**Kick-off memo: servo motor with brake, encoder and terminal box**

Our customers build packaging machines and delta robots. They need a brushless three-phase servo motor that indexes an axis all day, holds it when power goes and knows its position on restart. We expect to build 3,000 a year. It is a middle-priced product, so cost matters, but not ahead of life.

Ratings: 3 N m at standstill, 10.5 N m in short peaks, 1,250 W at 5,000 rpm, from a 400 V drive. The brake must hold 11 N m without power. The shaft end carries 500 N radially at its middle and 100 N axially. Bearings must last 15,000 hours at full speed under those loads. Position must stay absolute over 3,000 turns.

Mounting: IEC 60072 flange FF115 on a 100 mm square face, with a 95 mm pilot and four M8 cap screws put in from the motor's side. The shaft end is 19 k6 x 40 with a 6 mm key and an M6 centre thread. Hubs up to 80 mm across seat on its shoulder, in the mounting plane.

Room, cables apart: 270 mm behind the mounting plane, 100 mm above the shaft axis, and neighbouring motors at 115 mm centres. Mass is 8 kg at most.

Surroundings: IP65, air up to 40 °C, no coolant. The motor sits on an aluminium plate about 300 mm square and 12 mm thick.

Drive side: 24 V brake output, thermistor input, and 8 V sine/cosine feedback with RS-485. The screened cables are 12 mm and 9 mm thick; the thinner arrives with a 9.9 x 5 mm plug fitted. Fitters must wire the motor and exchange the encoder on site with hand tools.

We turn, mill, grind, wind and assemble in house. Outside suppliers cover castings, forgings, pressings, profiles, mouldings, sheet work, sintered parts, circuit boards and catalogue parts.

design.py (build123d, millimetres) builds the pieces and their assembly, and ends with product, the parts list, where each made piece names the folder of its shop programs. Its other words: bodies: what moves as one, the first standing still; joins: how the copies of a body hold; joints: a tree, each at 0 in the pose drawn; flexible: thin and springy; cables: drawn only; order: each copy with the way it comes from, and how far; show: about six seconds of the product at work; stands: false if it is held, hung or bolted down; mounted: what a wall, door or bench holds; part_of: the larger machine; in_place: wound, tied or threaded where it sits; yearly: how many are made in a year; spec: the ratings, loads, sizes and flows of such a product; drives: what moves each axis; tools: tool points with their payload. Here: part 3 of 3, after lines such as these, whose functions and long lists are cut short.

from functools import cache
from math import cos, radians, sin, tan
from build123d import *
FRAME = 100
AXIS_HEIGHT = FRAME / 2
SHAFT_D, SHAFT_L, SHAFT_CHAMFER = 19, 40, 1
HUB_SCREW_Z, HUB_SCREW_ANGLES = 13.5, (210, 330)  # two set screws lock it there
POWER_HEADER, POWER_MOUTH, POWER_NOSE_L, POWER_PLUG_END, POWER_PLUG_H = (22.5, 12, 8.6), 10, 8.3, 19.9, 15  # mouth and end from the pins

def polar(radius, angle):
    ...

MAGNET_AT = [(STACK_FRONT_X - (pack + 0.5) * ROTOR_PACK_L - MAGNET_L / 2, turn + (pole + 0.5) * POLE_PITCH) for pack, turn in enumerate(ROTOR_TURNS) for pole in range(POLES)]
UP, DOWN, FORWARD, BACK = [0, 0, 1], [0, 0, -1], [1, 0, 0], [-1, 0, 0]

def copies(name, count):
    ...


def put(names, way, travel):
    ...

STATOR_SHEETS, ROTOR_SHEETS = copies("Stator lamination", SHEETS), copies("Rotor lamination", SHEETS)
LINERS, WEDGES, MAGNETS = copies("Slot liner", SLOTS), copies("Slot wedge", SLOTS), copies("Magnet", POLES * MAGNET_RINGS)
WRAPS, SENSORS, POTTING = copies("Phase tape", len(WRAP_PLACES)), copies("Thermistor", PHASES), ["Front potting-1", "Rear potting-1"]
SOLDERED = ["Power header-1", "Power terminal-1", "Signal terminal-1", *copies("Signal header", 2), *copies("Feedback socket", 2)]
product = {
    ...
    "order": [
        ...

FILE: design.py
        {"group": "rotor", "steps": [
            {"put": ["Shaft-1"]},
            put("Balancing plate-1", BACK, 150),
            put("Core key-1", UP, 25),
            *[put(sheet, BACK, 150) for sheet in ROTOR_SHEETS],
            put("Balancing plate-2", BACK, 80),
            put("Core circlip-1", BACK, 75),
            *[put(magnet, [0, *polar(1, angle)], 10) for magnet, (_, angle) in zip(MAGNETS, MAGNET_AT)],
            {"put": ["Rotor band-1"], "in_place": "wound"},
            put(["Front inner ring-1", "Front outer ring-1"], FORWARD, 70),
            put("Hub key-1", UP, 25),
            put("@rear end", BACK, 65),  # pressed on by the inner ring, through the shield's hub
            put("Shaft circlip-1", BACK, 40),
            # The brake lies open here: the hub is locked with a feeler gauge in the gap
            *[put(screw, [0, *polar(1, angle)], 40) for screw, angle in zip(copies("Hub screw", 2), HUB_SCREW_ANGLES)],
        ]},
        {"group": "encoder", "steps": [{"put": ["Encoder body-1", "Encoder shaft-1"]}, put("Torque plate-1", FORWARD, 20), put(copies("Encoder screw", 2), FORWARD, 25)]},
        {"group": "cover", "steps": [{"put": ["Rear cover-1"]}, put("End O-ring-2", FORWARD, 10)]},
        {"group": "base", "steps": [{"put": ["Box base-1"]}, put(copies("Grommet", 2), UP, 20), put("Base gasket-1", DOWN, 10), put("Lid gasket-1", UP, 20)]},
        {"group": "board", "steps": [{"put": ["Terminal board-1"]}, put(SOLDERED, UP, 10)]},
        {"group": "lid", "steps": [
            {"put": ["Box lid-1"]},
            put("Cable seal-1", BACK, 20),
            put("End cap-1", BACK, 10),
            put(["Large blank-1", "Small blank-1"], BACK, 25),
            put(copies("End cap screw", 2), BACK, 20),
        ]},
        {"put": ["Housing-1"]},
        put("@stator", BACK, 160),  # the housing is at 150 C; the leads need only come within 10 degrees of their hole
        {"put": POTTING, "in_place": "poured"},  # with the leads drawn up through their hole, and the screw holes plugged
        put("Dowel-1", FORWARD, 10),
        put("Dowel-2", BACK, 10),
        put("@front end", FORWARD, 25),
        put(copies("Flange screw", 4), FORWARD, 25),
        put("@rotor", BACK, 230),  # on a guide in the shaft's centre thread, against the magnets' pull
        put(copies("Shield screw", 4), BACK, 55),
        put("Shaft seal-1", FORWARD, 50),  # over a sleeve that covers keyway and shoulder
        put("@encoder", BACK, 45),
        put("Centre screw-1", BACK, 60),
        put(copies("Plate screw", 2), BACK, 40),
        {"put": ["Feedback plug-1"], "path": [[0, 0, 6], [-30, 0, 0]]},  # the harness's other plug, and the brake's, go up through the lead hole
        put("@cover", BACK, 20),
        put(copies("Cover screw", 4), BACK, 20),
        put("@base", UP, 15),
        put(copies("Base screw", 4), UP, 20),
        put("@board", UP, 15),
        put(copies("Board screw", 3), UP, 25),
        put("Earth lug-1", UP, 20),
        put("Earth washer-1", UP, 20),
        put("Lock washer-1", UP, 20),
        put("Earth screw-1", UP, 25),
        {"put": ["Power plug-1"], "path": [[POWER_NOSE_L + 1, 0, 0], [0, 0, 20]]},  # screwed onto the leads above the grommet
        put([*copies("Signal plug", 2), "Feedback plug-2"], UP, 15),
        put("Shield clamp-1", UP, 20),
        put("Clamp screw-1", UP, 25),
        put("@lid", UP, 30),
        put(copies("Lid screw", 4), UP, 40),
        put("Warning label-1", UP, 5),
        put("Rating plate-1", [0, 1, 0], 5),
        put("Output key-1", UP, 50),
    ],
    "show": [
        {"move": {"shaft": 90}, "seconds": 0.7},
        {"move": {"shaft": 180}, "seconds": 0.7},
        {"move": {"shaft": 360}, "seconds": 1},
        {"move": {"shaft": 1080}, "seconds": 1.6, "steady": True},
        {"move": {"shaft": 0}, "seconds": 2},
    ],
    "stands": False,  # at work it hangs on its flange
    "mounted": ["Flange-1"],
    "part_of": "packaging machine or delta robot",
    "spec": {
        "size": [284.5, FRAME, 137],
        "grams": 7100,
        "volts": 400,
        "watts": 1250,
        "ip": 65,
        "mates": [["Flange-1", "PCD 115"], ["Shaft-1", "M6"]],
        "loads": [
            {"on": "Shaft-1", "newtons": 500, "way": DOWN, "at": [SHAFT_L / 2, 0, AXIS_HEIGHT]},
            {"on": "Shaft-1", "newtons": 100, "way": BACK, "at": [SHAFT_L, 0, AXIS_HEIGHT]},
            {"joint": "shaft", "newton_metres": 11},
        ],
    },
}
